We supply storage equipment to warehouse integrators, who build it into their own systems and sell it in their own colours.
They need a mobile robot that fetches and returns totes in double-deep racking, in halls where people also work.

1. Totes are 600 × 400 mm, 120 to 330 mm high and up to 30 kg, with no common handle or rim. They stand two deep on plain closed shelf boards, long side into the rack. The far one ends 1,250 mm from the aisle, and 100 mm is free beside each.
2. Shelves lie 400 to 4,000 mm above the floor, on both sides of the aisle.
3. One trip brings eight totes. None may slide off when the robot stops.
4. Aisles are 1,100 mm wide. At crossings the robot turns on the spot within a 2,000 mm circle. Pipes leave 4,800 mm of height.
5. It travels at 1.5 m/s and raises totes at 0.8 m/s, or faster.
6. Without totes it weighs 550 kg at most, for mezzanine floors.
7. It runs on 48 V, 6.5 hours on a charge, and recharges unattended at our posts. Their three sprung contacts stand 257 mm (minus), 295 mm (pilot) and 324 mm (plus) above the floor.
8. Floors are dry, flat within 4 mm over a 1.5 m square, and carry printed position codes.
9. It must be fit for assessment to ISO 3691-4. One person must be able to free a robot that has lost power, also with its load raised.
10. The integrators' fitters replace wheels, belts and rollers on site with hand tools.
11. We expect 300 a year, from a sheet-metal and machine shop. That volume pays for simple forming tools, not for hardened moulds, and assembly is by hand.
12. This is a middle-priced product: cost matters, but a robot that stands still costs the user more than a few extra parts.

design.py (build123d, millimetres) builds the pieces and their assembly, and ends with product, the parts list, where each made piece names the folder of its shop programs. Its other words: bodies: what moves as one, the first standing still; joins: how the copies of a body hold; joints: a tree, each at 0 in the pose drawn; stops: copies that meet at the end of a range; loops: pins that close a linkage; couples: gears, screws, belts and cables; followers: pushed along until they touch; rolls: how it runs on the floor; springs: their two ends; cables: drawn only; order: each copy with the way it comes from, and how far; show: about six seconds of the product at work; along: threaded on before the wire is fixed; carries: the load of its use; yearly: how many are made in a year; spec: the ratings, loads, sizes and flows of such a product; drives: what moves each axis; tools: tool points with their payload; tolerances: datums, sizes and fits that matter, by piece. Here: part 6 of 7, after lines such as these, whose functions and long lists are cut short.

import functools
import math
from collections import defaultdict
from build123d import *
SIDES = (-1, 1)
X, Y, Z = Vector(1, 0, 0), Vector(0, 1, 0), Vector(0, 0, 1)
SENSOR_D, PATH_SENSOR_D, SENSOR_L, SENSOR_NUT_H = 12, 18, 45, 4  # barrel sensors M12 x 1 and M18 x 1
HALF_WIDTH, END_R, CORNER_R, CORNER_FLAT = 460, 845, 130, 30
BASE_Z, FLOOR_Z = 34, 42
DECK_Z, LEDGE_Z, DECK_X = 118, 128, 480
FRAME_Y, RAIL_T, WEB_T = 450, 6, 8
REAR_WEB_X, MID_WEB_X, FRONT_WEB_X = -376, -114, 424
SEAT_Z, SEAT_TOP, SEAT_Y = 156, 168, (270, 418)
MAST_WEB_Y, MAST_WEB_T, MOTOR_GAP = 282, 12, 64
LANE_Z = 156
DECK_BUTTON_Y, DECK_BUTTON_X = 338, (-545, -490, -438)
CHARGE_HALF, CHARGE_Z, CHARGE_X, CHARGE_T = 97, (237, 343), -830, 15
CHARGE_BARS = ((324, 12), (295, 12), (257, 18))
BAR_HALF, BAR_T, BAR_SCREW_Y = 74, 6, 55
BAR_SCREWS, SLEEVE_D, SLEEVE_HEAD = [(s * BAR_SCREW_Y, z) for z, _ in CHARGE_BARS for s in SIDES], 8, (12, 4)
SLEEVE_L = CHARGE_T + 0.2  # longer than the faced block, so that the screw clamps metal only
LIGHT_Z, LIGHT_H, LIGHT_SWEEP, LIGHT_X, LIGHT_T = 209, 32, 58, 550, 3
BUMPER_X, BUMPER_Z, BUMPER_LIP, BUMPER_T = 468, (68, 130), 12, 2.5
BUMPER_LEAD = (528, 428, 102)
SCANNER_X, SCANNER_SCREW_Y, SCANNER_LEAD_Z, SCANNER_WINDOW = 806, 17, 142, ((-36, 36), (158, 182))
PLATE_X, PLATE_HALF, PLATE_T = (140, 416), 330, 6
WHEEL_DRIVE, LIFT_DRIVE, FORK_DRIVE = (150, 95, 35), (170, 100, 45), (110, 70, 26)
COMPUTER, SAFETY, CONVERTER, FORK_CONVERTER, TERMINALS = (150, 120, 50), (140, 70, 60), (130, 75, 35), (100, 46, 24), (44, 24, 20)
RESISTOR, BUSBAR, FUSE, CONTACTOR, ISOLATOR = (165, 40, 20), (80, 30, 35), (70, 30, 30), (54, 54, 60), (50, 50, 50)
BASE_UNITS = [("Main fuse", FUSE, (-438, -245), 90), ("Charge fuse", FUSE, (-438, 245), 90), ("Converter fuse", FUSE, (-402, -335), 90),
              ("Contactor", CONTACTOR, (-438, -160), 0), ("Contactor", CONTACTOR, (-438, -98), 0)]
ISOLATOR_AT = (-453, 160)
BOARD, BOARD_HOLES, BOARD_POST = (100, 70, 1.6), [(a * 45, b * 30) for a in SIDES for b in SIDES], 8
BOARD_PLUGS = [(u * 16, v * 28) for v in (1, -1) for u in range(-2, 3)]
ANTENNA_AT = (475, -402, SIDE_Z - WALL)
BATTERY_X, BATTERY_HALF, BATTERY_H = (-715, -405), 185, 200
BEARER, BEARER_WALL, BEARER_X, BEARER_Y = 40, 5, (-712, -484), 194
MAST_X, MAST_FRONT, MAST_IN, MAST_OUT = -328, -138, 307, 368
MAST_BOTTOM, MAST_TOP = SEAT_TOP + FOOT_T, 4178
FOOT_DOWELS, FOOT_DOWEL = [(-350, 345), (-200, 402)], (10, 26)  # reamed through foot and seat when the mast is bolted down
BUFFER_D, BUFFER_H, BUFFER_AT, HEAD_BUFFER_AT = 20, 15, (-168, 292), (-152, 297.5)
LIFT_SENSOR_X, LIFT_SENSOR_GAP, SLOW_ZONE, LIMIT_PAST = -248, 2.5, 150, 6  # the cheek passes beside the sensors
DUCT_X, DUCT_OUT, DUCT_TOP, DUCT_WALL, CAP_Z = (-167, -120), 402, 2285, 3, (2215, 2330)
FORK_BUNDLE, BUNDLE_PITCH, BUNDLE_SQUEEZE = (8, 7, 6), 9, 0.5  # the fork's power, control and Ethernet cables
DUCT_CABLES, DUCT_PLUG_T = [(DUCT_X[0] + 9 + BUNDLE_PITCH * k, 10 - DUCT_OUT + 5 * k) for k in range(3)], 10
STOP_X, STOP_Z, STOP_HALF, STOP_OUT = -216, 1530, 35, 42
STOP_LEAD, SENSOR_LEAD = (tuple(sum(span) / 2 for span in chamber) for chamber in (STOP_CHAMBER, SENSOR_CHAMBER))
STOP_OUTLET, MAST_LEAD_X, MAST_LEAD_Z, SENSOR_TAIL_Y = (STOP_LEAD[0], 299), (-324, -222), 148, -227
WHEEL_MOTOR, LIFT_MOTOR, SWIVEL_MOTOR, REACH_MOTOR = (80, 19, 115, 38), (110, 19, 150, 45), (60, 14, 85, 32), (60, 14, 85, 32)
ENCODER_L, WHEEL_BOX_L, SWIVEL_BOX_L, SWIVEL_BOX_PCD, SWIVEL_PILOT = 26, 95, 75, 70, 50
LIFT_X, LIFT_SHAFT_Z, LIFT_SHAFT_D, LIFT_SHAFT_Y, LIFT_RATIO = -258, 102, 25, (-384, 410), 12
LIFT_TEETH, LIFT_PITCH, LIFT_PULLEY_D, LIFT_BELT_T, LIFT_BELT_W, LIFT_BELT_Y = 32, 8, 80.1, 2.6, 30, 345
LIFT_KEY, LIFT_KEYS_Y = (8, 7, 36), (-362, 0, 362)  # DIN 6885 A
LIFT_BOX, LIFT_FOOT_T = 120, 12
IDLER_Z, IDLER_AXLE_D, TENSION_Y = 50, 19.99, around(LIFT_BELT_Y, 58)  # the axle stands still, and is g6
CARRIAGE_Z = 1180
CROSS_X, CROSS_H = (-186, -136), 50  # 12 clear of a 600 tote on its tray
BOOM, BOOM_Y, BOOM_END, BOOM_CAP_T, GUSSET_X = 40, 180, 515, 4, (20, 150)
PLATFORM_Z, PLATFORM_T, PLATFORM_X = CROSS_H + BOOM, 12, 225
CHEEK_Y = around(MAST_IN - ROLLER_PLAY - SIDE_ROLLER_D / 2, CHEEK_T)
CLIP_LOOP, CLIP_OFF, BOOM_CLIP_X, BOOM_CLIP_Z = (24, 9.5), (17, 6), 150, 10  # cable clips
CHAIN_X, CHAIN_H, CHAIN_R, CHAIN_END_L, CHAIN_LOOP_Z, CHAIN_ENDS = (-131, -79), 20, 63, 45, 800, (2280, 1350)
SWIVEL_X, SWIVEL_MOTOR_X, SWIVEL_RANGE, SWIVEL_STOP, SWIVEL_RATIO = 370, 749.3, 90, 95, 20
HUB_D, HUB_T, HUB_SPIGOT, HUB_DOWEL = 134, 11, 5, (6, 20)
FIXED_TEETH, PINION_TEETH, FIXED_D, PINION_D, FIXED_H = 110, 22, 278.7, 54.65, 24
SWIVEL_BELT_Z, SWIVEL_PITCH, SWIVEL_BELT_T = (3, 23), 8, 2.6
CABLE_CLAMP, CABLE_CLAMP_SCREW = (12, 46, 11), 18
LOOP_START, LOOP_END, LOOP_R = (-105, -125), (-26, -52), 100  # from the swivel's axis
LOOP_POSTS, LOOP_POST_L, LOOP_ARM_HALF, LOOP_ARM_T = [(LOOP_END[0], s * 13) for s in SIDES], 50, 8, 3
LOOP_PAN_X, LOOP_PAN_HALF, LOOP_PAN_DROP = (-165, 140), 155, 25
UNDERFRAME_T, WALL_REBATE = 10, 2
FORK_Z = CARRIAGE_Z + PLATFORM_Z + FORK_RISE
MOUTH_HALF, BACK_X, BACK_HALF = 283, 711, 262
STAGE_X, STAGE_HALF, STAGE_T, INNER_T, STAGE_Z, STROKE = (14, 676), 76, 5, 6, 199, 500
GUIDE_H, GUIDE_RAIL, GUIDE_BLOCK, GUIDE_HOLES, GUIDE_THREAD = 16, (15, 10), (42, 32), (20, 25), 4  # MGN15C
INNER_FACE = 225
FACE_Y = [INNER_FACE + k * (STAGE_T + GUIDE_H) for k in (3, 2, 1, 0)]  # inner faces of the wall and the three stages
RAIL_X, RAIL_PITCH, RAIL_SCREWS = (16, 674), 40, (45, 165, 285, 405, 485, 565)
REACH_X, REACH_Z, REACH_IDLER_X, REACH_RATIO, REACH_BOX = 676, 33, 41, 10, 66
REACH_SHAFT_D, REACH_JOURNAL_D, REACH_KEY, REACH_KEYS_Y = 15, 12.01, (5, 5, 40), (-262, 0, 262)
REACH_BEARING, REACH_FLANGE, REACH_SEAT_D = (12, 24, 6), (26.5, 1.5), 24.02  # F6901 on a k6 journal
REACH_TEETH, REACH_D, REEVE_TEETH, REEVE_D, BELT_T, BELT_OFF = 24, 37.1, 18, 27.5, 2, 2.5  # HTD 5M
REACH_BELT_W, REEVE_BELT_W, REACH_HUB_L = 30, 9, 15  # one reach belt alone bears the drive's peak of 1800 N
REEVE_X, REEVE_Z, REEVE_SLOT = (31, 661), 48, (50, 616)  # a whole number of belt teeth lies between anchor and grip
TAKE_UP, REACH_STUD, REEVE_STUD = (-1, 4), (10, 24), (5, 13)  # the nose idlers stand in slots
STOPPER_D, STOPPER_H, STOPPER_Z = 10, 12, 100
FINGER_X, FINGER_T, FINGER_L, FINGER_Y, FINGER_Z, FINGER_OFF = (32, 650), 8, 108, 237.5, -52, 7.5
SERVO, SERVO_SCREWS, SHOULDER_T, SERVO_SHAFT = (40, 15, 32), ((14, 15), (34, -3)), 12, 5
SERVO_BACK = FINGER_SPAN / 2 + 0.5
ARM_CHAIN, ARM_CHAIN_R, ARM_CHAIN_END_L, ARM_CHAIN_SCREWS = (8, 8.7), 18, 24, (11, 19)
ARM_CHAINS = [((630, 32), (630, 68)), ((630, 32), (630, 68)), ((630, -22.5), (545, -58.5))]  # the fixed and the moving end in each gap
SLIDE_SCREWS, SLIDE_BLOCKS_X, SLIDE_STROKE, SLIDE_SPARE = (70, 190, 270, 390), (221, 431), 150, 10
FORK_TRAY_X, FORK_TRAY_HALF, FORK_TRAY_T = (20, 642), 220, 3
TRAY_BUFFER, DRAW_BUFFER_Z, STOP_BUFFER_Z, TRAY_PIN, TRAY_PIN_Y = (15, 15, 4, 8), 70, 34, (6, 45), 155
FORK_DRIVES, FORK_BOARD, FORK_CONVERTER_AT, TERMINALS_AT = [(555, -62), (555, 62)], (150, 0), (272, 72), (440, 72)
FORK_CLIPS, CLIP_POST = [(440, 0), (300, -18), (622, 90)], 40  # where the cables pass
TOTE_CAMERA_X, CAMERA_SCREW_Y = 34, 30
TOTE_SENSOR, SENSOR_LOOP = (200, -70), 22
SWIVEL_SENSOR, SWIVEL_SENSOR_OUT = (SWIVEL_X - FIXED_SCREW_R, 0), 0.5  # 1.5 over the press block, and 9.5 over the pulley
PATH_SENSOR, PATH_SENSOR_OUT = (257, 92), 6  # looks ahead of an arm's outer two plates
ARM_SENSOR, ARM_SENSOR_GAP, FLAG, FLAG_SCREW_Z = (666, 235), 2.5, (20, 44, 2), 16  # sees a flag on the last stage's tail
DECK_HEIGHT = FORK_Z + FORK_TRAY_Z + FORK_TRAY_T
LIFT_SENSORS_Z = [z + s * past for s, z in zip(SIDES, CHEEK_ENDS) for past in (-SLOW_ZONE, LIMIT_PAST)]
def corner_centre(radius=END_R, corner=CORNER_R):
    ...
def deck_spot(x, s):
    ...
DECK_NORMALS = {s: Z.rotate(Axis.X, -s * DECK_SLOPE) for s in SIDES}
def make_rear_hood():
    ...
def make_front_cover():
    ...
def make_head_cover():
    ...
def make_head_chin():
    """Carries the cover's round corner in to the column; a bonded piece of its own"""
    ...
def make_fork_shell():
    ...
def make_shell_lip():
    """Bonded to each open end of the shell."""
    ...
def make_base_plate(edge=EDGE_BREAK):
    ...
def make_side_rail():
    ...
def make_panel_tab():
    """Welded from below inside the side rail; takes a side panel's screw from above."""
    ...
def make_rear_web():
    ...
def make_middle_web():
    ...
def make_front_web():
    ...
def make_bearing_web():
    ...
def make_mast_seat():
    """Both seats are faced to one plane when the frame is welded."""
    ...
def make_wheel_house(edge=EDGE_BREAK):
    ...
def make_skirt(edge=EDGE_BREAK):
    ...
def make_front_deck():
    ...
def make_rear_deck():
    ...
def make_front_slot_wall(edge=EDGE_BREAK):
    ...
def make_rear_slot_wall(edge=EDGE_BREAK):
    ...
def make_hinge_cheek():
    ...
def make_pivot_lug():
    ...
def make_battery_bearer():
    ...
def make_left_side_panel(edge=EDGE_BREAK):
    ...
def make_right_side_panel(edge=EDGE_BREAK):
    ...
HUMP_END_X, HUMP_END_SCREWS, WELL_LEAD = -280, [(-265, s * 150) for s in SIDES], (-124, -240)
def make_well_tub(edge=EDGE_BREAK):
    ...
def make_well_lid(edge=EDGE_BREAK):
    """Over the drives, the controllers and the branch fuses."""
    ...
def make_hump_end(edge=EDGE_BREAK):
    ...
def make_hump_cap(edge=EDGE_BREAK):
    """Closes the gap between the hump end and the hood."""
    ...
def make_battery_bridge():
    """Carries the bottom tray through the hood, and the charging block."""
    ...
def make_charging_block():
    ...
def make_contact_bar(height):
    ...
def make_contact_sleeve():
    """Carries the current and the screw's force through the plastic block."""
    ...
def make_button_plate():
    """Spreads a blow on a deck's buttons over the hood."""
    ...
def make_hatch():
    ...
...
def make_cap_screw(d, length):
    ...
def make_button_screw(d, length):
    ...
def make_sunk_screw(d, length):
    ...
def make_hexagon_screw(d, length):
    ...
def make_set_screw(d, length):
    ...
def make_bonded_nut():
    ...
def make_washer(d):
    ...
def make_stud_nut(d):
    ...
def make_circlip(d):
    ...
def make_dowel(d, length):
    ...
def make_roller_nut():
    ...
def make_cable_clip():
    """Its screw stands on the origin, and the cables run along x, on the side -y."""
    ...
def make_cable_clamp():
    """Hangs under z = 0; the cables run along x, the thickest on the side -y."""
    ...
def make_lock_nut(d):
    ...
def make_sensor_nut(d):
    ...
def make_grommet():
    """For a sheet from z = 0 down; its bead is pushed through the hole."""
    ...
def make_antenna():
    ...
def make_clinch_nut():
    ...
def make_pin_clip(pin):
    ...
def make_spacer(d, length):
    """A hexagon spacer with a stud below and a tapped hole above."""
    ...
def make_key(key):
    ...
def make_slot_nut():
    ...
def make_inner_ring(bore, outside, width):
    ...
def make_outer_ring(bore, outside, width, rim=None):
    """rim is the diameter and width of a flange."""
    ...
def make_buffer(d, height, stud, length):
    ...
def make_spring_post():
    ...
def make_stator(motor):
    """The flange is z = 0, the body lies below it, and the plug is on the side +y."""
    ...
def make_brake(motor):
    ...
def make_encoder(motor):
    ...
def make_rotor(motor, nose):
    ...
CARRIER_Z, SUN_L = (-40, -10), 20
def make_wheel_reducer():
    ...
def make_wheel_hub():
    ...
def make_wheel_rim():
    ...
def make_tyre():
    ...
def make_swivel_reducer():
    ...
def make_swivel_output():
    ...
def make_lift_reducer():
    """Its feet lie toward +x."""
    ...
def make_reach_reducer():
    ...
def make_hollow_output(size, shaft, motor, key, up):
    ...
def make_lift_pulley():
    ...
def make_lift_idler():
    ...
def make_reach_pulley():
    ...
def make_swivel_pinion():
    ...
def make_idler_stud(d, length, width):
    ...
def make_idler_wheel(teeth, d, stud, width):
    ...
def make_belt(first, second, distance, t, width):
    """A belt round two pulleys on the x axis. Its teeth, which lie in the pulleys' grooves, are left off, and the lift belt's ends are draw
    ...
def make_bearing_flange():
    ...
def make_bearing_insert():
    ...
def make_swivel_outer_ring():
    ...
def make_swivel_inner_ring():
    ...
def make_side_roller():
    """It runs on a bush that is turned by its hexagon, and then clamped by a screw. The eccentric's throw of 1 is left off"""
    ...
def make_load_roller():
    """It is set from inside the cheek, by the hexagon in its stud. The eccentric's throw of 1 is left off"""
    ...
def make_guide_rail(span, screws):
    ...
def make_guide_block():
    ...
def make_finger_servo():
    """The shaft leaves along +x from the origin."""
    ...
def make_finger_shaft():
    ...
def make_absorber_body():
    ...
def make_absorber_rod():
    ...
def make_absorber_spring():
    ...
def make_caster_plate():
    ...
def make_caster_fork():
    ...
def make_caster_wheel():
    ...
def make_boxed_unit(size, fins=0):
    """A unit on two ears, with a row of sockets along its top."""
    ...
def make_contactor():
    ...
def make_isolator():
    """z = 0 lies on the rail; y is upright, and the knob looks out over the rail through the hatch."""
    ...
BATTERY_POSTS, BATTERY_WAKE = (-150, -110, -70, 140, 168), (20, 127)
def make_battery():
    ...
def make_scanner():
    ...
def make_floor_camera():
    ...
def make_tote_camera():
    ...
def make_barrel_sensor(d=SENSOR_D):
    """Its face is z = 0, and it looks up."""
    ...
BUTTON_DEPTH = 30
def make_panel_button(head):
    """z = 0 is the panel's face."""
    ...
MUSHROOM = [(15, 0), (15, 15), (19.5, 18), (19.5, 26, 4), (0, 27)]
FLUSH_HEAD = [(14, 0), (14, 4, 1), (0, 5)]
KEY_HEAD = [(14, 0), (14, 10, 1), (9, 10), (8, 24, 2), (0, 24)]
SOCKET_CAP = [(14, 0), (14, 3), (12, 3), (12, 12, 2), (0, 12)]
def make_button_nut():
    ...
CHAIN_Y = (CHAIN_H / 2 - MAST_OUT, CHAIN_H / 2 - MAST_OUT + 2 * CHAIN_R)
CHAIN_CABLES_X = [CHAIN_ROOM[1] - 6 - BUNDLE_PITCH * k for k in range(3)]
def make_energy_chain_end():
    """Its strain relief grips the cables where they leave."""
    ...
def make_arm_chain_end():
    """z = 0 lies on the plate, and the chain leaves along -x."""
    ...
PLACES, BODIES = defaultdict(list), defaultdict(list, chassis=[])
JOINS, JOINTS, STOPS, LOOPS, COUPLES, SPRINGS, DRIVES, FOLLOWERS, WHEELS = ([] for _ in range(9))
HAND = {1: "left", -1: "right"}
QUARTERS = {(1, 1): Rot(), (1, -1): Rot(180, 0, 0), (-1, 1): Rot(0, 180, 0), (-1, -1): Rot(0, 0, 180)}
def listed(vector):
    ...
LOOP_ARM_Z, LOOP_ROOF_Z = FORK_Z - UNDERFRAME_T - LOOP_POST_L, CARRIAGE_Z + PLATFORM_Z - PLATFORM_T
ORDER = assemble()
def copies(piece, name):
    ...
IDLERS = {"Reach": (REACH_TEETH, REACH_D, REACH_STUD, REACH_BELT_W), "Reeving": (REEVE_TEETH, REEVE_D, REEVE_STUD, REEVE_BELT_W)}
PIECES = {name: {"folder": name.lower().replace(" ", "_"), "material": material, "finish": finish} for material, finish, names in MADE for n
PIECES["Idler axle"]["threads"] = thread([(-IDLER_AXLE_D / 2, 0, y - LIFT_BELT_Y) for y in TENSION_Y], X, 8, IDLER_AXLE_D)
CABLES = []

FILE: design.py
LIFT_CABLE, WHEEL_CABLE, FORK_CABLE = 15, 12, 8  # diameters of the motor cables, with phases of 6, 2.5 and 1.5 mm2
LIFT_FEED, WHEEL_FEED, MAIN, CHARGE, SUPPLY, SIGNAL, LEAD = 12, 10, 10, 8, 6, 4, 3
CLIP_LEVEL = CLIP_POST + CLIP_OFF[1]


def cable(d, *route, finish="black rubber", shift=Vector()):
    """The route lists corners, and before them the body that they move with; corners are rounded."""
    body, corners = "chassis", []
    for item in route:
        if isinstance(item, str):
            body = item
        else:
            corners.append((body, Vector(item) + shift))
    legs = [b - a for (_, a), (_, b) in zip(corners, corners[1:])]
    ways = [leg.normalized() for leg in legs]
    runs = [0] + [3.1 * d * math.tan(math.radians(a.get_angle(b) / 2)) for a, b in zip(ways, ways[1:])] + [0]
    room = [min(1, leg.length / max(runs[k] + runs[k + 1], 1)) for k, leg in enumerate(legs)]
    through = [(*corners[0], ways[0])]
    for k, (body, corner) in enumerate(corners[1:-1], 1):
        run = runs[k] * min(room[k - 1], room[k])
        through += [(body, corner - ways[k - 1] * run, ways[k - 1]), (body, corner + ways[k] * run, ways[k])]
    through.append((*corners[-1], ways[-1]))
    kept = [p for p, q in zip(through, through[1:]) if (p[1] - q[1]).length > 0.5] + through[-1:]
    CABLES.append({"d": d, "finish": finish, "through": [[body, listed(spot), listed(way)] for body, spot, way in kept]})


def sockets(name, size, number=0):
    """The sockets along the top of a boxed unit, one after the other."""
    count = (size[0] - 10) // 11
    spots = [((k - (count - 1) / 2) * 11, v, size[2]) for v in (3.5, -3.5) for k in range(count)]
    return iter([(PLACES[name][number] * Pos(p)).position for p in spots])


def board_plug(number, k):
    return (PLACES["IO board"][number] * Pos(*BOARD_PLUGS[k - 1], BOARD[2])).position


def down_to(socket, z):
    return [(socket.X, socket.Y, z), socket]


def arch(d, a, b, z, **look):
    cable(d, *down_to(a, z)[::-1], *down_to(b, z), **look)


def lane(y, socket, start=REAR_WEB_X - 24, z=LANE_Z + 4):
    """From behind the rear web, or from start, over the wheel motors to a socket on the electrical plate."""
    return [(start, y, z), (PLATE_X[0] - 60, y, z), *down_to(socket, z)]


def front_lane(y, socket, z=LANE_Z):
    return [(FRONT_WEB_X + 36, y, z), (FRONT_WEB_X - 10, y, z), *down_to(socket, z)]


def motor_plugs(title, motor, number=0):
    """Power and encoder plug of a servo motor, and the way that they face."""
    size, _, length, brake = motor
    place = PLACES[f"{title} motor stator"][number]
    spot = lambda *p: (place * Pos(*p)).position
    return spot(0, size / 2 + 14, 22 - length), spot(0, size / 2 + 10, -length - brake - ENCODER_L / 2), spot(0, 1, 0) - spot(0, 0, 0)


def wire_chassis():
    """Gives the sockets of the fork's power, control and Ethernet cables."""
    wheel_drives = {s: sockets("Wheel servo drive", WHEEL_DRIVE, k) for k, s in enumerate(SIDES)}
    lift, computer, safety = sockets("Lift servo drive", LIFT_DRIVE), sockets("Main computer", COMPUTER), sockets("Safety controller", SAFETY)
    converter, busbar, resistor = sockets("Converter", CONVERTER), sockets("Busbar block", BUSBAR), sockets("Brake resistor", RESISTOR)
    fuse, charge_fuse, converter_fuse = (list(sockets(f"{name} fuse", FUSE)) for name in ("Main", "Charge", "Converter"))
    red, orange = {"finish": "red rubber"}, {"finish": "orange rubber"}

    posts = [Vector(BATTERY_X[1] + 10, y, LEDGE_Z + BEARER + BATTERY_H - 40) for y in BATTERY_POSTS]
    drop = lambda post, x, z: [post, (x, post.Y, post.Z), (x, post.Y, z)]
    contactors = [[Vector(x + k * 14, y, FLOOR_Z + CONTACTOR[2]) for k in SIDES] for name, _, (x, y), _ in BASE_UNITS if name == "Contactor"]
    isolator = [Vector(ISOLATOR_AT[0] + u, ISOLATOR[2] - FRAME_Y, z) for u, z in ((12, 152), (-12, 152), (0, 200))]
    cable(MAIN, *drop(posts[0], -360, 148), *down_to(fuse[4], 148), **red)
    cable(MAIN, *down_to(fuse[0], 152)[::-1], (isolator[0].X, -350, 152), isolator[0], **red)
    cable(MAIN, isolator[1], (isolator[1].X, -300, 152), *down_to(contactors[0][0], 152), **red)
    arch(MAIN, contactors[0][1], contactors[1][0], 140, **red)
    cable(MAIN, *down_to(contactors[1][1], 160)[::-1], *lane(-104, next(busbar), -370), **red)
    cable(MAIN, *drop(posts[1], -360, 160), *lane(-116, next(busbar), -300))
    cable(SIGNAL, *drop(posts[2], -360, 160), *lane(-86, next(computer), -300))
    cable(SUPPLY, isolator[2], (isolator[2].X, -370, 200), *down_to(converter_fuse[0], 200), **red)
    cable(SUPPLY, *down_to(converter_fuse[4], 160)[::-1], *lane(-205, next(converter)), **red)
    for k, (post, _) in enumerate(contactors):
        coil = Vector(post.X + 14, post.Y + 18, post.Z - 10)
        cable(SIGNAL, *down_to(coil, 160)[::-1], *lane(-134 + 41 * k, next(safety), -385))
    plus, pilot, minus = (Vector(CHARGE_X + SLEEVE_L + SLEEVE_HEAD[1] + 5, k * BAR_SCREW_Y, z) for k, (z, _) in zip((1, 1, -1), CHARGE_BARS))
    over_battery = lambda head, y: [head, (-770, head.Y, head.Z), (-770, head.Y, 378), (-640, y, 378)]
    cable(CHARGE, *over_battery(plus, 154), (-345, 154, 378), (-345, 154, 215), (-400, 240, 165), *down_to(charge_fuse[4], 165), **red)
    cable(CHARGE, *drop(posts[3], -360, 148), *down_to(charge_fuse[0], 148), **red)
    cable(CHARGE, *over_battery(minus, posts[4].Y), (-365, posts[4].Y, 378), (-365, posts[4].Y, posts[4].Z), posts[4])
    wake = Vector(BATTERY_X[0] - 8, BATTERY_WAKE[0], LEDGE_Z + BEARER + BATTERY_WAKE[1])
    cable(SIGNAL, pilot, pilot + X * 25, wake - X * 25, wake)

    for k, s in enumerate(SIDES):
        arch(WHEEL_FEED, next(busbar), next(wheel_drives[s]), 135 + 10 * k, **red)
        for d, plug in zip((WHEEL_CABLE, SUPPLY), motor_plugs("Wheel", WHEEL_MOTOR, k)):
            bend = plug + X * 50
            cable(d, plug, bend, (bend.X, bend.Y + s * 55, 145), *down_to(next(wheel_drives[s]), 145), **(orange if d == WHEEL_CABLE else {}))
        arch(SIGNAL, next(safety), next(wheel_drives[s]), 125)
        arch(SIGNAL, next(computer), next(wheel_drives[s]), 118)
    arch(LIFT_FEED, next(busbar), next(lift), 150, **red)
    power, encoder, out = motor_plugs("Lift", LIFT_MOTOR)
    cable(LIFT_CABLE, power, power + out * 51, *lane(power.Y + 51, next(lift), REAR_WEB_X - 9, 152), **orange)
    cable(SUPPLY, encoder, (encoder.X, 100, encoder.Z), (-475, 100, encoder.Z), (-475, 100, 160), *lane(100, next(lift)))
    arch(SUPPLY, next(lift), next(resistor), 125)
    for unit in (safety, computer):
        arch(SIGNAL, next(unit), next(lift), 130)
        arch(SIGNAL, next(converter), next(unit), 122, **red)
    arch(SIGNAL, next(computer), next(safety), 135)
    for unit in (safety, converter):
        arch(SIGNAL, next(unit), next(busbar), 128)
    arch(SIGNAL, next(converter), board_plug(0, 1), 115, **red)
    arch(SIGNAL, next(computer), board_plug(0, 2), 115)
    arch(SUPPLY, Vector(0, 0, FLOOR_Z + 62), next(computer), 140)

    x, y, z = ANTENNA_AT
    cable(LEAD, (x, y, z - 4), (x, y, 200), (x, -100, 170), *front_lane(-100, next(computer)))

    under_deck = lambda x, s, drop=30: [deck_spot(x, s) - DECK_NORMALS[s] * (BUTTON_DEPTH + more) for more in (0, drop)]
    from_deck = lambda x, s, k, socket: cable(SIGNAL, *under_deck(x, s), (x + 20, s * 300, 185 - 6 * k), *lane(s * (214 + 6 * k), socket))
    for k, (x, socket) in enumerate(zip(DECK_BUTTON_X, (next(safety), next(safety), next(converter)))):
        from_deck(x, -1, k, socket)
    _, switch, button = DECK_BUTTON_X
    for a, b in zip(DECK_BUTTON_X, DECK_BUTTON_X[1:]):
        cable(SIGNAL, *under_deck(a, 1, 20), *under_deck(b, 1, 20)[::-1])
    for k, (x, unit) in enumerate(((switch, safety), (switch, wheel_drives[1]), (button, lift))):
        from_deck(x, 1, k, next(unit))
    arch(SIGNAL, next(wheel_drives[1]), next(wheel_drives[-1]), 140)
    for end in SIDES:
        way = lane if end < 0 else front_lane
        cable(SUPPLY, (end * (SCANNER_X - 25), 0, SCANNER_LEAD_Z), (end * 750, 0, SCANNER_LEAD_Z), (end * 680, -end * 135, SCANNER_LEAD_Z), (end * 500, -end * 135, 150), *way(-end * 135, next(safety)))
        x, y, z = end * BUMPER_LEAD[0], end * BUMPER_LEAD[1], BUMPER_LEAD[2]
        cable(SIGNAL, (x, end * (HALF_WIDTH + BUMPER_T), z), (x, y, z), (x, y, 150), (x, end * 370, 150), (end * 470, end * 300, 162), *way(end * 250, next(safety)))
    for k, (end, s) in enumerate(QUARTERS):
        x, way = end * (LIGHT_X + 30), lane if end < 0 else front_lane
        strip_y = corner_centre()[1] + LIGHT_R - 2
        cable(LEAD, (x, s * strip_y, LIGHT_Z), (x, s * 385, LIGHT_Z), (end * 500, s * 330, 172), (end * 470, s * 270, 166), *way(s * 256, board_plug(0, 7 + k)))

    outlet = lambda x, s, y, socket: [(x, s * (MAST_WEB_Y - 20), MAST_LEAD_Z), (x, s * y, MAST_LEAD_Z), *lane(s * y, socket, -160)]
    x, y = STOP_LEAD
    for s in SIDES:
        button, bridge = (STOP_X - 10.5, s * (MAST_OUT + 17), STOP_Z), SEAT_TOP + 5
        cable(SIGNAL, button, (x, *button[1:]), (x, s * y, STOP_Z), (x, s * y, bridge), (x, s * STOP_OUTLET[1], bridge), (x, s * STOP_OUTLET[1], MAST_LEAD_Z), *outlet(x, s, 180, next(safety)))
    for k, z in enumerate(LIFT_SENSORS_Z):
        side = 2 * SIDES[k % 2]
        x, y, over = LIFT_SENSOR_X, SENSOR_TAIL_Y + side, MAST_TOP + 30 + side
        tail, way = [(x, SENSOR_L + LIFT_SENSOR_GAP - CHEEK_Y[0], z), (x, y, z)], (SENSOR_LEAD[0] + side, -SENSOR_LEAD[1])
        if z < CARRIAGE_Z:
            cable(LEAD, *tail, *lane(y, next(safety), x))
        else:
            cable(LEAD, *tail, (x, y, over), (way[0], y, over), (*way, over), (*way, MAST_LEAD_Z), *outlet(way[0], -1, 170 + side, next(safety)))
    return list(busbar)[0], next(safety), next(computer)


def chain_loop(x, top=0):
    """Down the fixed run of the energy chain and up its moving run, from top below each end."""
    r = CHAIN_R
    spots = [("chassis", (x, CHAIN_Y[0], CHAIN_ENDS[0] - top), -Z), ("chassis", (x, CHAIN_Y[0], CHAIN_LOOP_Z), -Z), ("chassis", (x, CHAIN_Y[0] + r, CHAIN_LOOP_Z - r), Y),
             ("chassis", (x, CHAIN_Y[1], CHAIN_LOOP_Z), Z), ("carriage", (x, CHAIN_Y[1], CHAIN_ENDS[1] - top), Z)]
    return [[body, listed(spot), listed(way)] for body, spot, way in spots]


def swivel_loop(k):
    """The loose turn on the pan, between the two clamps; k is a cable's place in the bundle."""
    out, z = (1 - k) * BUNDLE_PITCH, LOOP_ROOF_Z - LOOP_PAN_DROP + FORK_BUNDLE[k] / 2 + 0.5
    far, back = LOOP_START[1] + 2 * LOOP_R, LOOP_END[0] - CABLE_CLAMP[0] / 2
    r = (far - LOOP_END[1]) / 2
    spots = [("carriage", (0, LOOP_START[1] - out), X), ("carriage", (LOOP_R + out, far - LOOP_R), Y), ("fork", (back, far + out), -X), ("fork", (back - r - out, far - r), -Y)]
    return [[body, listed((SWIVEL_X + x, y, z)), listed(way)] for body, (x, y), way in spots]


def through_mast(socket, k, bore, *on_fork, **look):
    """From a socket up the duct, through the energy chain, along the boom, round the loop and up the swivel's bore; k is its place in the bundle."""
    d, x, y, z = FORK_BUNDLE[k], CHAIN_CABLES_X[k], WELL_LEAD[1] + 12 - BUNDLE_PITCH * k, LANE_Z + 2
    well, foot = 219 - 8.5 * k, (DUCT_X[1] - 11, -MAST_OUT - 9 - 8 * k)
    duct, cap = DUCT_CABLES[k], DUCT_TOP + 37 - 8.5 * k
    cable(d, *down_to(socket, z)[::-1], (PLATE_X[0] - 60, y, z), (WELL_LEAD[0], y, z), (WELL_LEAD[0], y, well), (WELL_LEAD[0], -MAST_IN, well), (*foot, well), (*foot, 500),
          (*duct, 800), (*duct, cap), (x, CHAIN_Y[0], cap), (x, CHAIN_Y[0], CHAIN_ENDS[0]), **look)
    over, top, back = CARRIAGE_Z + PLATFORM_Z + 6, CHAIN_ENDS[1] + 27, CHAIN_Y[1] - 50
    boom = (BOOM / 2 - BOOM_Y + CLIP_OFF[1], CARRIAGE_Z + CROSS_H + BOOM / 2 + BOOM_CLIP_Z - CLIP_OFF[0] + 7.5 - 8 * k)
    in_clamp = lambda centre, roof, u: Vector(SWIVEL_X + centre[0] + u * CABLE_CLAMP[0] / 2, centre[1] + (k - 1) * BUNDLE_PITCH, roof - CABLE_CLAMP[2] / 2)
    cable(d, "carriage", (x, CHAIN_Y[1], CHAIN_ENDS[1]), (x, CHAIN_Y[1], top), (x, back, top), (x, back, over), (BOOM_CLIP_X - 70 - 20 * k, boom[0] + 8, over),
          (BOOM_CLIP_X - 18, *boom), (BOOM_CLIP_X + 18, *boom), in_clamp(LOOP_START, LOOP_ROOF_Z, -4), in_clamp(LOOP_START, LOOP_ROOF_Z, 1))
    carried = CABLES.pop()["through"]
    end = in_clamp(LOOP_END, LOOP_ARM_Z - LOOP_ARM_T, -1)
    cable(d, "fork", end, (bore[0], end.Y, end.Z), (*bore, end.Z), (*bore, FORK_Z + CLIP_LEVEL), *[Vector(p) + Z * FORK_Z for p in on_fork])
    turning = CABLES.pop()["through"]
    CABLES[-1]["through"] += chain_loop(x)[1:-1] + carried + swivel_loop(k) + turning


def arm_chain(s, gap):
    """The energy chain between two plates of an arm, from the mouth of its fixed end to that of its moving end."""
    bodies = ["fork"] + [f"{HAND[s]} {stage} arm" for stage in ("outer", "middle", "inner")]
    (fixed_x, fixed_z), (moving_x, moving_z) = ARM_CHAINS[gap]
    bend, rise = moving_x - STROKE / 2 - 5, math.copysign(1, moving_z - fixed_z)
    spots = [(fixed_x, fixed_z, -X), (bend, fixed_z, -X), (bend - ARM_CHAIN_R, fixed_z + rise * ARM_CHAIN_R, Z * rise), (bend, moving_z, X), (moving_x, moving_z, X)]
    return [[bodies[gap + (k > 0)], [x, s * (FACE_Y[gap] - GUIDE_H / 2), FORK_Z + STAGE_Z + z], listed(way)] for k, (x, z, way) in enumerate(spots)]


def through_arm(s, *to_wall):
    """The lead of an arm's two finger servos: through three energy chains, and round the tail of each plate between them."""
    up, tail, through = Z * FORK_Z, STAGE_X[1] + 18, []
    backs = [FINGER_X[k] - finger_set(k)[1] * (SERVO_BACK + SERVO[0]) for k in (0, 1)]
    route = ["fork", *[Vector(p) + up for p in to_wall]]
    for gap in range(3):
        chain = arm_chain(s, gap)
        _, y, z = mouth = chain[0][1]
        beside = [(tail, y + s * 8, z + rise) for rise in (68, 22)] if gap == 2 else []
        cable(LEAD, *route, *beside, (tail if gap else to_wall[-1][0], y, z), mouth)
        through += CABLES.pop()["through"] + chain[1:-1]
        body, (x, y, z), _ = chain[-1]
        route = [body, (x, y, z), (tail if gap < 2 else backs[1], y, z)]
        CABLES.append({"d": ARM_CHAIN[0], "finish": "black plastic", "through": chain})
    cable(LEAD, *route)
    CABLES[-1]["through"][:0] = through
    y, z, low = s * (INNER_FACE + STAGE_T + 3), z - 1, z - 9
    cable(LEAD, body, (backs[1], y, z), (backs[1] - 8, y, z), (backs[1] - 20, y, low), (backs[0] + 20, y, low), (backs[0] + 8, y, z), (backs[0], y, z))


def wire_fork(supply, control, ethernet):
    up = Z * FORK_Z
    wire = lambda d, *route, **look: cable(d, "fork", *route, shift=up, **look)
    plug = lambda k: board_plug(1, k) - up
    converter = [socket - up for socket in sockets("Fork converter", FORK_CONVERTER)]
    red, orange = {"finish": "red rubber"}, {"finish": "orange rubber"}
    (x, y), (l, w, h), low = FORK_DRIVES[1], FORK_DRIVE, 8
    (drives_x, drives_y), (camera_x, camera_y), (_, clip_y) = FORK_CLIPS
    terminals = [socket - up for socket in sockets("Terminal block", TERMINALS)]
    bore_x = [SWIVEL_X + 5 + (1 - k) * BUNDLE_PITCH for k in range(3)]
    through_mast(supply, 0, (bore_x[0], drives_y - 4.5), (drives_x + 25, drives_y - 4.5, CLIP_LEVEL), (x - 35, 2, low), (x + 5, 2, low), (x + 5, w / 2 - y, low), **orange)
    through_mast(control, 1, (bore_x[1], drives_y + 4.5), (drives_x + 35, drives_y + 4.5, CLIP_LEVEL), (drives_x + 35, terminals[5].Y, CLIP_LEVEL), *down_to(terminals[5], CLIP_LEVEL))
    through_mast(ethernet, 2, (bore_x[2], drives_y), (camera_x + 25, camera_y, CLIP_LEVEL), (FORK_BOARD[0] - 30, camera_y, CLIP_LEVEL), (TOTE_CAMERA_X + 40, camera_y, 18), (TOTE_CAMERA_X + 16, camera_y, 18))
    wire(SIGNAL, *down_to(terminals[2], 34)[::-1], *down_to(Vector(x - 45, y + 3.5, h), 34))
    for band in (CHAIN_X[0] + 5.5, CHAIN_X[1] - 5.5):
        CABLES.append({"d": 11, "finish": "black plastic", "through": chain_loop(band, CHAIN_END_L)})
    for d, u, look in ((SUPPLY, 0, red), (SIGNAL, 22, {})):
        wire(d, (x + u, -y, h), (x + u, -y, 46), (x + u, y, 46), (x + u, y, h), **look)
    wire(SIGNAL, (x - 20, y, h), (x - 20, y, 44), *down_to(converter[7], 44), **red)
    wire(SIGNAL, (x - 40, y, h), (x - 40, y, 38), (SWIVEL_X, 44, 38), (FORK_BOARD[0] + 50, 44, 38), *down_to(plug(1), 38), **red)
    wire(SIGNAL, (x - 20, -y, h), (x - 20, -y, 40), (SWIVEL_X, -44, 40), (FORK_BOARD[0] + 50, -44, 40), *down_to(plug(2), 40))
    wire(LEAD, *down_to(plug(8), 36)[::-1], *down_to(converter[8], 36))

    power, encoder, _ = (p - up for p in motor_plugs("Reach", REACH_MOTOR))
    wire(FORK_CABLE, power, (power.X, y + 14, power.Z), (BACK_X - 9, y + 14, 85), (BACK_X - 9, y + 14, 12), (x + l / 2, y + 14, 12), **orange)
    wire(SIGNAL, encoder, (encoder.X, clip_y, encoder.Z), (encoder.X, clip_y, CLIP_LEVEL), (x + l / 2 - 5, clip_y, CLIP_LEVEL), *down_to(Vector(x + 40, y, h), CLIP_LEVEL))
    power, encoder, _ = (p - up for p in motor_plugs("Swivel", SWIVEL_MOTOR))
    wire(FORK_CABLE, power, (power.X, -72, power.Z), (power.X, -72, 85), (power.X, -45, 14), (x + l / 2, -45, 14), **orange)
    wire(SIGNAL, encoder, (encoder.X, -82, encoder.Z), (encoder.X, -82, 80), (encoder.X, -56, 16), (x + l / 2, -56, 16))

    wire(SIGNAL, (TOTE_CAMERA_X + 16, 0, 18), (TOTE_CAMERA_X + 36, 0, 18), (TOTE_CAMERA_X + 55, -8, 32), *down_to(plug(7), 32))
    wire(LEAD, (*SWIVEL_SENSOR, SENSOR_L - UNDERFRAME_T - SWIVEL_SENSOR_OUT), (*SWIVEL_SENSOR, 46), *down_to(plug(5), 46))
    (u, v), tail = TOTE_SENSOR, BACK_X - 9
    wire(LEAD, (u, v, -12), (u, v, -23), (u - SENSOR_LOOP, v, -23), (u - SENSOR_LOOP, v, 36), *down_to(plug(4), 36))
    for s, socket, pin in zip(SIDES, (terminals[4], terminals[1]), (6, 3)):
        (u, z), back = ARM_SENSOR, INNER_FACE + STAGE_T - INNER_T - FLAG[2] - ARM_SENSOR_GAP - SENSOR_L
        wire(LEAD, (u, s * back, z), (u, s * 150, z), (tail, s * 140, z - 40), (tail, s * 140, 10), (640, s * 120, 10), (492, s * 104, 10), (478, s * 100, 34), *down_to(socket, 34))
        (v, z), back = PATH_SENSOR, STAGE_X[0] - PATH_SENSOR_OUT + SENSOR_L
        beside = s * (INNER_FACE + 8)
        wire(LEAD, (back, s * v, z), (back + 20, s * v, z), (back + 20, beside, z), (back - 10, beside, z), (back - 10, beside, 8), (430, beside, 8), (500, s * 200, 8), (485, s * 104, 8), (200, s * 104, 8), (170, s * 80, 30), *down_to(plug(pin), 30))

    for s, socket in zip(SIDES, (converter[10], converter[3])):
        through_arm(s, *down_to(socket, 51)[::-1], (socket.X + 8, s * 104, 51), (socket.X + 70, s * 110, 4), (485, s * 110, 4), (545, s * 210, 4), (tail, s * 210, 4), (tail, s * (FACE_Y[0] - GUIDE_H / 2), 4))


wire_fork(*wire_chassis())


if __name__ == "__main__":
    assembly = Compound(children=[
        *copies(make_base_plate(), "Base plate"),  # Base plate
        *copies(make_middle_web(), "Middle web"),  # Middle web
        *copies(make_front_web(), "Front web"),  # Front web
        *copies(make_rear_web(), "Rear web"),  # Rear web
        *copies(make_bearing_web(), "Bearing web"),  # Bearing web
        *copies(make_mast_seat(), "Mast seat"),  # Mast seat
        *copies(make_hinge_cheek(), "Hinge cheek"),  # Hinge cheek
        *copies(make_pivot_lug(), "Pivot lug"),  # Pivot lug
        *copies(make_side_rail(), "Side rail"),  # Side rail
        *copies(make_panel_tab(), "Panel tab"),  # Panel tab
        *copies(make_wheel_house(), "Wheel house"),  # Wheel house
        *copies(make_skirt(), "Skirt"),  # Skirt
        *copies(make_front_deck(), "Front deck"),  # Front deck
        *copies(make_front_slot_wall(), "Front slot wall"),  # Front slot wall
        *copies(make_rear_deck(), "Rear deck"),  # Rear deck
        *copies(make_rear_slot_wall(), "Rear slot wall"),  # Rear slot wall
        *copies(make_battery_bearer(), "Battery bearer"),  # Battery bearer
        *copies(make_swing_arm(), "Swing arm"),  # Swing arm
        *copies(make_pivot_tube(), "Pivot tube"),  # Pivot tube
        *copies(make_headed_pin(PIVOT_PIN), "Pivot pin"),  # Pivot pin
        *copies(make_headed_pin(HINGE_PIN), "Hinge pin"),  # Hinge pin
        *copies(make_adjusting_arm(), "Adjusting arm"),  # Adjusting arm
        *copies(make_lift_shaft(), "Lift shaft"),  # Lift shaft
        *copies(make_electrical_plate(), "Electrical plate"),  # Electrical plate
        *copies(make_io_board(), "IO board"),  # IO board
        *copies(make_bumper_rail(), "Bumper rail"),  # Bumper rail
        *copies(make_charging_block(), "Charging block"),  # Charging block
        *copies(make_contact_bar(CHARGE_BARS[0][1]), "Contact bar"),  # Contact bar
        *copies(make_contact_bar(CHARGE_BARS[2][1]), "Return bar"),  # Return bar

        *copies(make_contact_sleeve(), "Contact sleeve"),  # Contact sleeve
        *copies(make_battery_bridge(), "Battery bridge"),  # Battery bridge
        *copies(make_well_tub(), "Well tub"),  # Well tub
        *copies(make_well_lid(), "Well lid"),  # Well lid
        *copies(make_hump_end(), "Hump end"),  # Hump end
        *copies(make_hump_cap(), "Hump cap"),  # Hump cap
        *copies(make_left_column(), "Left column"),  # Left column
        *copies(make_right_column(), "Right column"),  # Right column
        *copies(make_column_foot(), "Column foot"),  # Column foot
        *copies(make_sensor_bracket(), "Sensor bracket"),  # Sensor bracket
        *copies(make_cross_beam(), "Cross beam"),  # Cross beam
        *copies(make_beam_end_plate(), "Beam end plate"),  # Beam end plate
        *copies(make_carriage_beam(), "Carriage beam"),  # Carriage beam
        *copies(make_carriage_boom(), "Carriage boom"),  # Carriage boom
        *copies(make_boom_gusset(), "Boom gusset"),  # Boom gusset
        *copies(make_carriage_cheek(), "Carriage cheek"),  # Carriage cheek
        *copies(make_beam_strap(), "Beam strap"),  # Beam strap
        *copies(make_swivel_platform(), "Swivel platform"),  # Swivel platform
        *copies(make_carriage_nose(), "Carriage nose"),  # Carriage nose
        *copies(make_chain_bracket(), "Chain bracket"),  # Chain bracket
        *copies(make_belt_anchor(), "Belt anchor"),  # Belt anchor
        *copies(make_fixed_pulley(), "Fixed pulley"),  # Fixed pulley
        *copies(make_press_block(), "Press block"),  # Press block
        *copies(make_head_beam(), "Head beam"),  # Head beam
        *copies(make_idler_axle(), "Idler axle"),  # Idler axle
        *copies(make_belt_clamp(), "Belt clamp"),  # Belt clamp
        *copies(make_right_side_panel(), "Right side panel"),  # Right side panel
        *copies(make_left_side_panel(), "Left side panel"),  # Left side panel
        *copies(make_rear_hood(), "Rear hood"),  # Rear hood
        *copies(make_light_lens(), "Light lens"),  # Light lens
        *copies(make_button_plate(), "Button plate"),  # Button plate
        *copies(make_hatch(), "Hatch"),  # Hatch
        *copies(make_bottom_tray(), "Bottom tray"),  # Bottom tray
        *copies(make_tray_boss(), "Tray boss"),  # Tray boss
        *copies(make_front_cover(), "Front cover"),  # Front cover
        *copies(make_cable_duct(), "Cable duct"),  # Cable duct
        *copies(make_duct_plug(), "Duct plug"),  # Duct plug
        *copies(make_duct_cap(), "Duct cap"),  # Duct cap
        *copies(make_button_housing(), "Button housing"),  # Button housing
        *copies(make_head_pan(), "Head pan"),  # Head pan
        *copies(make_head_chin(), "Head chin"),  # Head chin
        *copies(make_head_cover(), "Head cover"),  # Head cover
        *copies(make_head_lid(), "Head lid"),  # Head lid
        *copies(make_tray(), "Tray"),  # Tray
        *copies(make_tray_bracket(), "Tray bracket"),  # Tray bracket
        *copies(make_underframe(), "Underframe"),  # Underframe
        *copies(make_reach_shaft(), "Reach shaft"),  # Reach shaft
        *copies(make_tray_riser(), "Tray riser"),  # Tray riser
        *copies(make_fork_tray(), "Fork tray"),  # Fork tray
        *copies(make_tray_spring(), "Tray spring"),  # Tray spring
        *copies(make_side_wall(), "Side wall"),  # Side wall
        *copies(make_anchor_spacer(), "Anchor spacer"),  # Anchor spacer
        *copies(make_chain_trough("Long"), "Long trough"),  # Long trough
        *copies(make_chain_trough("Short"), "Short trough"),  # Short trough
        *copies(make_outer_arm_plate(), "Outer arm plate"),  # Outer arm plate
        *copies(make_connecting_plate(), "Connecting plate"),  # Connecting plate
        *copies(make_belt_shoe(), "Belt shoe"),  # Belt shoe
        *copies(make_belt_jaw(), "Belt jaw"),  # Belt jaw
        *copies(make_belt_grip(), "Belt grip"),  # Belt grip
        *copies(make_middle_arm_plate(), "Middle arm plate"),  # Middle arm plate
        *copies(make_inner_arm_plate(), "Inner arm plate"),  # Inner arm plate
        *copies(make_finger(), "Finger"),  # Finger
        *copies(make_finger_pivot(), "Finger pivot"),  # Finger pivot
        *copies(make_finger_shoulder(), "Finger shoulder"),  # Finger shoulder
        *copies(make_back_wall(), "Back wall"),  # Back wall
        *copies(make_right_liner(), "Right liner"),  # Right liner
        *copies(make_left_liner(), "Left liner"),  # Left liner
        *copies(make_tote_guide(), "Tote guide"),  # Tote guide
        *copies(make_fork_shell(), "Fork shell"),  # Fork shell
        *copies(make_shell_lip(), "Shell lip"),  # Shell lip
        *copies(make_swivel_hub(), "Swivel hub"),  # Swivel hub
        *copies(make_pinion_flange(), "Pinion flange"),  # Pinion flange
        *copies(make_pinion_guard(), "Pinion guard"),  # Pinion guard
        *copies(make_loop_pan(), "Loop pan"),  # Loop pan
        *copies(make_loop_arm(), "Loop arm"),  # Loop arm
        *copies(make_arm_flag(), "Arm flag"),  # Arm flag
        *copies(make_arm_sensor_bracket(), "Arm sensor bracket"),  # Arm sensor bracket
        *copies(make_caster_wheel(), "Caster wheel"),  # Caster wheel
        *copies(make_caster_plate(), "Caster plate"),  # Caster plate
        *copies(make_caster_fork(), "Caster fork"),  # Caster fork
        *copies(make_wheel_hub(), "Wheel reducer output"),  # Wheel reducer output
        *copies(make_stator(WHEEL_MOTOR), "Wheel motor stator"),  # Wheel motor stator
        *copies(make_rotor(WHEEL_MOTOR, WHEEL_BOX_L + CARRIER_Z[0] + SUN_L), "Wheel motor rotor"),  # Wheel motor rotor
        *copies(make_wheel_reducer(), "Wheel reducer"),  # Wheel reducer
        *copies(make_brake(WHEEL_MOTOR), "Wheel motor brake"),  # Wheel motor brake
        *copies(make_encoder(WHEEL_MOTOR), "Wheel motor encoder"),  # Wheel motor encoder
        *copies(make_wheel_rim(), "Wheel rim"),  # Wheel rim
        *copies(make_tyre(), "Tyre"),  # Tyre
        *copies(make_pin_clip(HINGE_PIN), "Pin clip"),  # Pin clip
        *copies(make_pin_clip(PIVOT_PIN), "Pivot clip"),  # Pivot clip
        *copies(make_pivot_bush(), "Pivot bush"),  # Pivot bush
        *copies(make_absorber_body(), "Absorber body"),  # Absorber body
        *copies(make_absorber_rod(), "Absorber rod"),  # Absorber rod
        *copies(make_absorber_spring(), "Absorber spring"),  # Absorber spring
        *copies(make_hollow_output(LIFT_BOX, LIFT_SHAFT_D, LIFT_MOTOR, LIFT_KEY, -X), "Lift reducer output"),  # Lift reducer output
        *copies(make_stator(LIFT_MOTOR), "Lift motor stator"),  # Lift motor stator
        *copies(make_rotor(LIFT_MOTOR, LIFT_BOX / 2 - 0.8 * LIFT_SHAFT_D - 1), "Lift motor rotor"),  # Lift motor rotor
        *copies(make_lift_reducer(), "Lift reducer"),  # Lift reducer
        *copies(make_brake(LIFT_MOTOR), "Lift motor brake"),  # Lift motor brake
        *copies(make_encoder(LIFT_MOTOR), "Lift motor encoder"),  # Lift motor encoder
        *copies(make_key(LIFT_KEY), "Lift key"),  # Lift key
        *copies(make_bearing_flange(), "Bearing flange"),  # Bearing flange
        *copies(make_bearing_insert(), "Bearing insert"),  # Bearing insert
        *copies(make_lift_pulley(), "Lift pulley"),  # Lift pulley
        *copies(make_lift_idler(), "Lift idler"),  # Lift idler
        *copies(make_boxed_unit(WHEEL_DRIVE, 4), "Wheel servo drive"),  # Wheel servo drive
        *copies(make_boxed_unit(LIFT_DRIVE, 4), "Lift servo drive"),  # Lift servo drive
        *copies(make_boxed_unit(COMPUTER, 6), "Main computer"),  # Main computer
        *copies(make_boxed_unit(SAFETY), "Safety controller"),  # Safety controller
        *copies(make_boxed_unit(CONVERTER, 3), "Converter"),  # Converter
        *copies(make_boxed_unit(RESISTOR, 1), "Brake resistor"),  # Brake resistor
        *copies(make_boxed_unit(BUSBAR), "Busbar block"),  # Busbar block
        *copies(make_spacer(3, 8), "Spacer M3x8"),  # Spacer M3x8
        *copies(make_boxed_unit(FUSE), "Main fuse"),  # Main fuse
        *copies(make_boxed_unit(FUSE), "Charge fuse"),  # Charge fuse
        *copies(make_boxed_unit(FUSE), "Converter fuse"),  # Converter fuse
        *copies(make_contactor(), "Contactor"),  # Contactor
        *copies(make_floor_camera(), "Floor camera"),  # Floor camera
        *copies(make_isolator(), "Isolator"),  # Isolator
        *copies(make_scanner(), "Laser scanner"),  # Laser scanner
        *copies(make_bumper_strip(), "Bumper strip"),  # Bumper strip
        *copies(make_bumper_cap(), "Bumper cap"),  # Bumper cap
        *copies(make_battery(), "Battery"),  # Battery
        *copies(make_clinch_nut(), "Clinch nut"),  # Clinch nut
        *copies(make_buffer(BUFFER_D, BUFFER_H, 6, 6), "Lift buffer"),  # Lift buffer
        *copies(make_buffer(BUFFER_D, BUFFER_H, 6, 6), "Head buffer"),  # Head buffer
        *copies(make_buffer(*TRAY_BUFFER), "Tray buffer"),  # Tray buffer
        *copies(make_dowel(*FOOT_DOWEL), "Foot dowel"),  # Foot dowel
        *copies(make_dowel(*HUB_DOWEL), "Hub dowel"),  # Hub dowel
        *copies(make_dowel(*TRAY_PIN), "Tray stop pin"),  # Tray stop pin
        *copies(make_barrel_sensor(), "Proximity sensor"),  # Proximity sensor
        *copies(make_barrel_sensor(), "Swivel sensor"),  # Swivel sensor
        *copies(make_barrel_sensor(), "Arm sensor"),  # Arm sensor
        *copies(make_barrel_sensor(PATH_SENSOR_D), "Path sensor"),  # Path sensor
        *copies(make_sensor_nut(SENSOR_D), "Sensor nut"),  # Sensor nut
        *copies(make_sensor_nut(PATH_SENSOR_D), "Path sensor nut"),  # Path sensor nut
        *copies(make_grommet(), "Grommet"),  # Grommet
        *copies(make_slot_nut(), "Slot nut"),  # Slot nut
        *copies(make_load_roller(), "Load roller"),  # Load roller
        *copies(make_washer(12), "Washer M12"),  # Washer M12
        *copies(make_washer(14), "Washer M14"),  # Washer M14
        *copies(make_roller_nut(), "Roller nut"),  # Roller nut
        *copies(make_side_roller(), "Side roller"),  # Side roller
        *copies(make_cable_clip(), "Cable clip"),  # Cable clip
        *copies(make_cable_clamp(), "Cable clamp"),  # Cable clamp
        *copies(make_swivel_outer_ring(), "Swivel outer ring"),  # Swivel outer ring
        *copies(make_swivel_inner_ring(), "Swivel inner ring"),  # Swivel inner ring
        *copies(make_inner_ring(*IDLER_BEARING), "Bearing 6204 inner ring"),  # Bearing 6204 inner ring
        *copies(make_outer_ring(*IDLER_BEARING), "Bearing 6204 outer ring"),  # Bearing 6204 outer ring
        *copies(make_circlip(IDLER_BEARING[0]), "Circlip"),  # Circlip
        *copies(make_circlip(REACH_BEARING[0]), "Reach circlip"),  # Reach circlip
        *copies(make_lock_nut(8), "Lock nut"),  # Lock nut
        *copies(make_lock_nut(10), "Jam nut"),  # Jam nut
        *copies(make_belt(LIFT_PULLEY_D, LIFT_PULLEY_D, MAST_TOP + IDLER_Z - LIFT_SHAFT_Z, LIFT_BELT_T, LIFT_BELT_W), "Lift belt"),  # Lift belt
        *copies(make_light_strip(), "Light strip"),  # Light strip
        *copies(make_panel_button(MUSHROOM), "Stop button"),  # Stop button
        *copies(make_button_nut(), "Button nut"),  # Button nut
        *copies(make_panel_button(FLUSH_HEAD), "Reset button"),  # Reset button
        *copies(make_panel_button(KEY_HEAD), "Key switch"),  # Key switch
        *copies(make_panel_button(KEY_HEAD), "Release switch"),  # Release switch
        *copies(make_panel_button(FLUSH_HEAD), "Release button"),  # Release button
        *copies(make_panel_button(SOCKET_CAP), "Service socket"),  # Service socket
        *copies(make_bonded_nut(), "Bonded nut"),  # Bonded nut
        *copies(make_spacer(5, 90), "Spacer M5x90"),  # Spacer M5x90
        *copies(make_antenna(), "Antenna"),  # Antenna
        *copies(make_energy_chain_end(), "Energy chain end"),  # Energy chain end
        *copies(make_arm_chain_end(), "Arm chain end"),  # Arm chain end
        *copies(make_spacer(5, 100), "Spacer M5x100"),  # Spacer M5x100
        *copies(make_spacer(5, 40), "Spacer M5x40"),  # Spacer M5x40
        *copies(make_spacer(5, 25), "Spacer M5x25"),  # Spacer M5x25
        *copies(make_spacer(5, 50), "Spacer M5x50"),  # Spacer M5x50
        *copies(make_barrel_sensor(), "Photoelectric sensor"),  # Photoelectric sensor
        *copies(make_swivel_output(), "Swivel reducer output"),  # Swivel reducer output
        *copies(make_stator(SWIVEL_MOTOR), "Swivel motor stator"),  # Swivel motor stator
        *copies(make_rotor(SWIVEL_MOTOR, SWIVEL_BOX_L + CARRIER_Z[0] + SUN_L), "Swivel motor rotor"),  # Swivel motor rotor
        *copies(make_swivel_reducer(), "Swivel reducer"),  # Swivel reducer
        *copies(make_brake(SWIVEL_MOTOR), "Swivel motor brake"),  # Swivel motor brake
        *copies(make_encoder(SWIVEL_MOTOR), "Swivel motor encoder"),  # Swivel motor encoder
        *copies(make_washer(5), "Washer M5"),  # Washer M5
        *copies(make_swivel_pinion(), "Swivel pinion"),  # Swivel pinion
        *copies(make_hollow_output(REACH_BOX, REACH_SHAFT_D, REACH_MOTOR, REACH_KEY, -Z), "Reach reducer output"),  # Reach reducer output
        *copies(make_stator(REACH_MOTOR), "Reach motor stator"),  # Reach motor stator
        *copies(make_rotor(REACH_MOTOR, REACH_BOX / 2 - 0.8 * REACH_SHAFT_D - 1), "Reach motor rotor"),  # Reach motor rotor
        *copies(make_reach_reducer(), "Reach reducer"),  # Reach reducer
        *copies(make_brake(REACH_MOTOR), "Reach motor brake"),  # Reach motor brake
        *copies(make_encoder(REACH_MOTOR), "Reach motor encoder"),  # Reach motor encoder
        *copies(make_key(REACH_KEY), "Reach key"),  # Reach key
        *copies(make_reach_pulley(), "Reach pulley"),  # Reach pulley
        *copies(make_boxed_unit(FORK_DRIVE, 3), "Fork servo drive"),  # Fork servo drive
        *copies(make_boxed_unit(FORK_CONVERTER, 2), "Fork converter"),  # Fork converter
        *copies(make_boxed_unit(TERMINALS), "Terminal block"),  # Terminal block
        *copies(make_tote_camera(), "Tote camera"),  # Tote camera
        *copies(make_spacer(3, 40), "Spacer M3x40"),  # Spacer M3x40
        *copies(make_guide_rail(SLIDE_RAIL_X, SLIDE_SCREWS), "Tray rail"),  # Tray rail
        *copies(make_guide_block(), "Tray rail block"),  # Tray rail block
        *copies(make_buffer(STOPPER_D, STOPPER_H, 5, 5), "Stopper"),  # Stopper
        *copies(make_spring_post(), "Spring post"),  # Spring post
        *copies(make_inner_ring(*REACH_BEARING), "Bearing F6901 inner ring"),  # Bearing F6901 inner ring
        *copies(make_outer_ring(*REACH_BEARING, REACH_FLANGE), "Bearing F6901 outer ring"),  # Bearing F6901 outer ring
        *copies(make_idler_stud(*REACH_STUD, REACH_BELT_W), "Reach idler stud"),  # Reach idler stud
        *copies(make_idler_wheel(*IDLERS["Reach"]), "Reach idler"),  # Reach idler
        *copies(make_washer(10), "Washer M10"),  # Washer M10
        *copies(make_stud_nut(10), "Stud nut M10"),  # Stud nut M10
        *copies(make_belt(REACH_D, REACH_D, REACH_X - REACH_IDLER_X, BELT_T, REACH_BELT_W), "Reach belt"),  # Reach belt
        *copies(make_guide_rail(RAIL_X, RAIL_SCREWS), "Arm rail"),  # Arm rail
        *copies(make_guide_block(), "Arm rail block"),  # Arm rail block
        *copies(make_idler_stud(*REEVE_STUD, REEVE_BELT_W), "Reeving idler stud"),  # Reeving idler stud
        *copies(make_idler_wheel(*IDLERS["Reeving"]), "Reeving idler"),  # Reeving idler
        *copies(make_stud_nut(5), "Stud nut M5"),  # Stud nut M5
        *copies(make_belt(REEVE_D, REEVE_D, REEVE_X[1] - REEVE_X[0], BELT_T, REEVE_BELT_W), "Reeving belt"),  # Reeving belt
        *copies(make_finger_servo(), "Finger servo"),  # Finger servo
        *copies(make_finger_shaft(), "Finger servo shaft"),  # Finger servo shaft
        *copies(make_belt(FIXED_D, PINION_D, SWIVEL_MOTOR_X - SWIVEL_X, SWIVEL_BELT_T, SWIVEL_BELT_Z[1] - SWIVEL_BELT_Z[0]), "Swivel belt"),  # Swivel belt
        *copies(make_button_screw(3, 6), "Button screw M3x6"),  # Button screw M3x6
        *copies(make_button_screw(3, 8), "Button screw M3x8"),  # Button screw M3x8
        *copies(make_button_screw(3, 16), "Button screw M3x16"),  # Button screw M3x16
        *copies(make_button_screw(4, 6), "Button screw M4x6"),  # Button screw M4x6
        *copies(make_button_screw(4, 10), "Button screw M4x10"),  # Button screw M4x10
        *copies(make_button_screw(4, 12), "Button screw M4x12"),  # Button screw M4x12
        *copies(make_button_screw(5, 8), "Button screw M5x8"),  # Button screw M5x8
        *copies(make_button_screw(5, 10), "Button screw M5x10"),  # Button screw M5x10
        *copies(make_button_screw(5, 12), "Button screw M5x12"),  # Button screw M5x12
        *copies(make_button_screw(5, 16), "Button screw M5x16"),  # Button screw M5x16
        *copies(make_button_screw(6, 10), "Button screw M6x10"),  # Button screw M6x10
        *copies(make_button_screw(6, 25), "Button screw M6x25"),  # Button screw M6x25
        *copies(make_cap_screw(3, 10), "Cap screw M3x10"),  # Cap screw M3x10
        *copies(make_cap_screw(3, 16), "Cap screw M3x16"),  # Cap screw M3x16
        *copies(make_cap_screw(3, 35), "Cap screw M3x35"),  # Cap screw M3x35
        *copies(make_cap_screw(4, 8), "Cap screw M4x8"),  # Cap screw M4x8
        *copies(make_cap_screw(4, 10), "Cap screw M4x10"),  # Cap screw M4x10
        *copies(make_cap_screw(4, 12), "Cap screw M4x12"),  # Cap screw M4x12
        *copies(make_cap_screw(4, 16), "Cap screw M4x16"),  # Cap screw M4x16
        *copies(make_cap_screw(4, 25), "Cap screw M4x25"),  # Cap screw M4x25
        *copies(make_cap_screw(5, 12), "Cap screw M5x12"),  # Cap screw M5x12
        *copies(make_cap_screw(5, 16), "Cap screw M5x16"),  # Cap screw M5x16
        *copies(make_cap_screw(5, 20), "Cap screw M5x20"),  # Cap screw M5x20
        *copies(make_cap_screw(5, 25), "Cap screw M5x25"),  # Cap screw M5x25
        *copies(make_cap_screw(5, 30), "Cap screw M5x30"),  # Cap screw M5x30
        *copies(make_cap_screw(5, 35), "Cap screw M5x35"),  # Cap screw M5x35
        *copies(make_cap_screw(6, 12), "Cap screw M6x12"),  # Cap screw M6x12
        *copies(make_cap_screw(6, 16), "Cap screw M6x16"),  # Cap screw M6x16
        *copies(make_cap_screw(6, 25), "Cap screw M6x25"),  # Cap screw M6x25
        *copies(make_cap_screw(8, 10), "Cap screw M8x10"),  # Cap screw M8x10
        *copies(make_cap_screw(8, 20), "Cap screw M8x20"),  # Cap screw M8x20
        *copies(make_cap_screw(8, 25), "Cap screw M8x25"),  # Cap screw M8x25
        *copies(make_cap_screw(8, 40), "Cap screw M8x40"),  # Cap screw M8x40
        *copies(make_cap_screw(10, 30), "Cap screw M10x30"),  # Cap screw M10x30
        *copies(make_cap_screw(10, 35), "Cap screw M10x35"),  # Cap screw M10x35
        *copies(make_cap_screw(10, 40), "Cap screw M10x40"),  # Cap screw M10x40
        *copies(make_cap_screw(12, 20), "Cap screw M12x20"),  # Cap screw M12x20
        *copies(make_cap_screw(12, 30), "Cap screw M12x30"),  # Cap screw M12x30
        *copies(make_cap_screw(14, 30), "Cap screw M14x30"),  # Cap screw M14x30
        *copies(make_sunk_screw(3, 6), "Countersunk screw M3x6"),  # Countersunk screw M3x6
        *copies(make_sunk_screw(5, 12), "Countersunk screw M5x12"),  # Countersunk screw M5x12
        *copies(make_sunk_screw(8, 25), "Countersunk screw M8x25"),  # Countersunk screw M8x25
        *copies(make_hexagon_screw(8, 70), "Hexagon screw M8x70"),  # Hexagon screw M8x70
        *copies(make_hexagon_screw(10, 130), "Hexagon screw M10x130"),  # Hexagon screw M10x130
        *copies(make_set_screw(3, 10), "Set screw M3x10"),  # Set screw M3x10
        *copies(make_set_screw(4, 6), "Set screw M4x6"),  # Set screw M4x6
        *copies(make_set_screw(6, 6), "Set screw M6x6"),  # Set screw M6x6
        *copies(make_set_screw(6, 10), "Set screw M6x10"),  # Set screw M6x10
    ])

FINGERS = [f"{HAND[s]} {end} finger" for s in SIDES for end in ("nose", "tail")]
fingers = lambda end, angle: {name: angle for name in FINGERS if end in name}

product = {
    "name": "Double-deep tote handling mobile robot",
    "yearly": 300,
    "pieces": PIECES,
    "bodies": dict(BODIES),
    "joins": JOINS,
    "joints": JOINTS,
    "stops": STOPS,
    "loops": LOOPS,
    "couples": COUPLES,
    "followers": FOLLOWERS,
    "springs": SPRINGS,
    "rolls": {"along": [1, 0, 0], "wheels": WHEELS},
    "drives": DRIVES,
    "tools": [{"on": "Fork tray-1", "at": [sum(FORK_TRAY_X) / 2, 0, DECK_HEIGHT], "payload_kg": 30},
              {"on": "Inner arm plate-1", "at": [FINGER_X[0], 0, FORK_Z + STAGE_Z + FINGER_Z], "payload_kg": 0}],  # the arms drag the tote, and never lift it
    "carries": [{"on": [tray], "newtons": 300} for tray in ("Bottom tray-1", "Tray-1", "Tray-7", "Fork tray-1")] + [{"on": ["Finger-1"], "newtons": 100, "way": [-1, 0, 0]}],
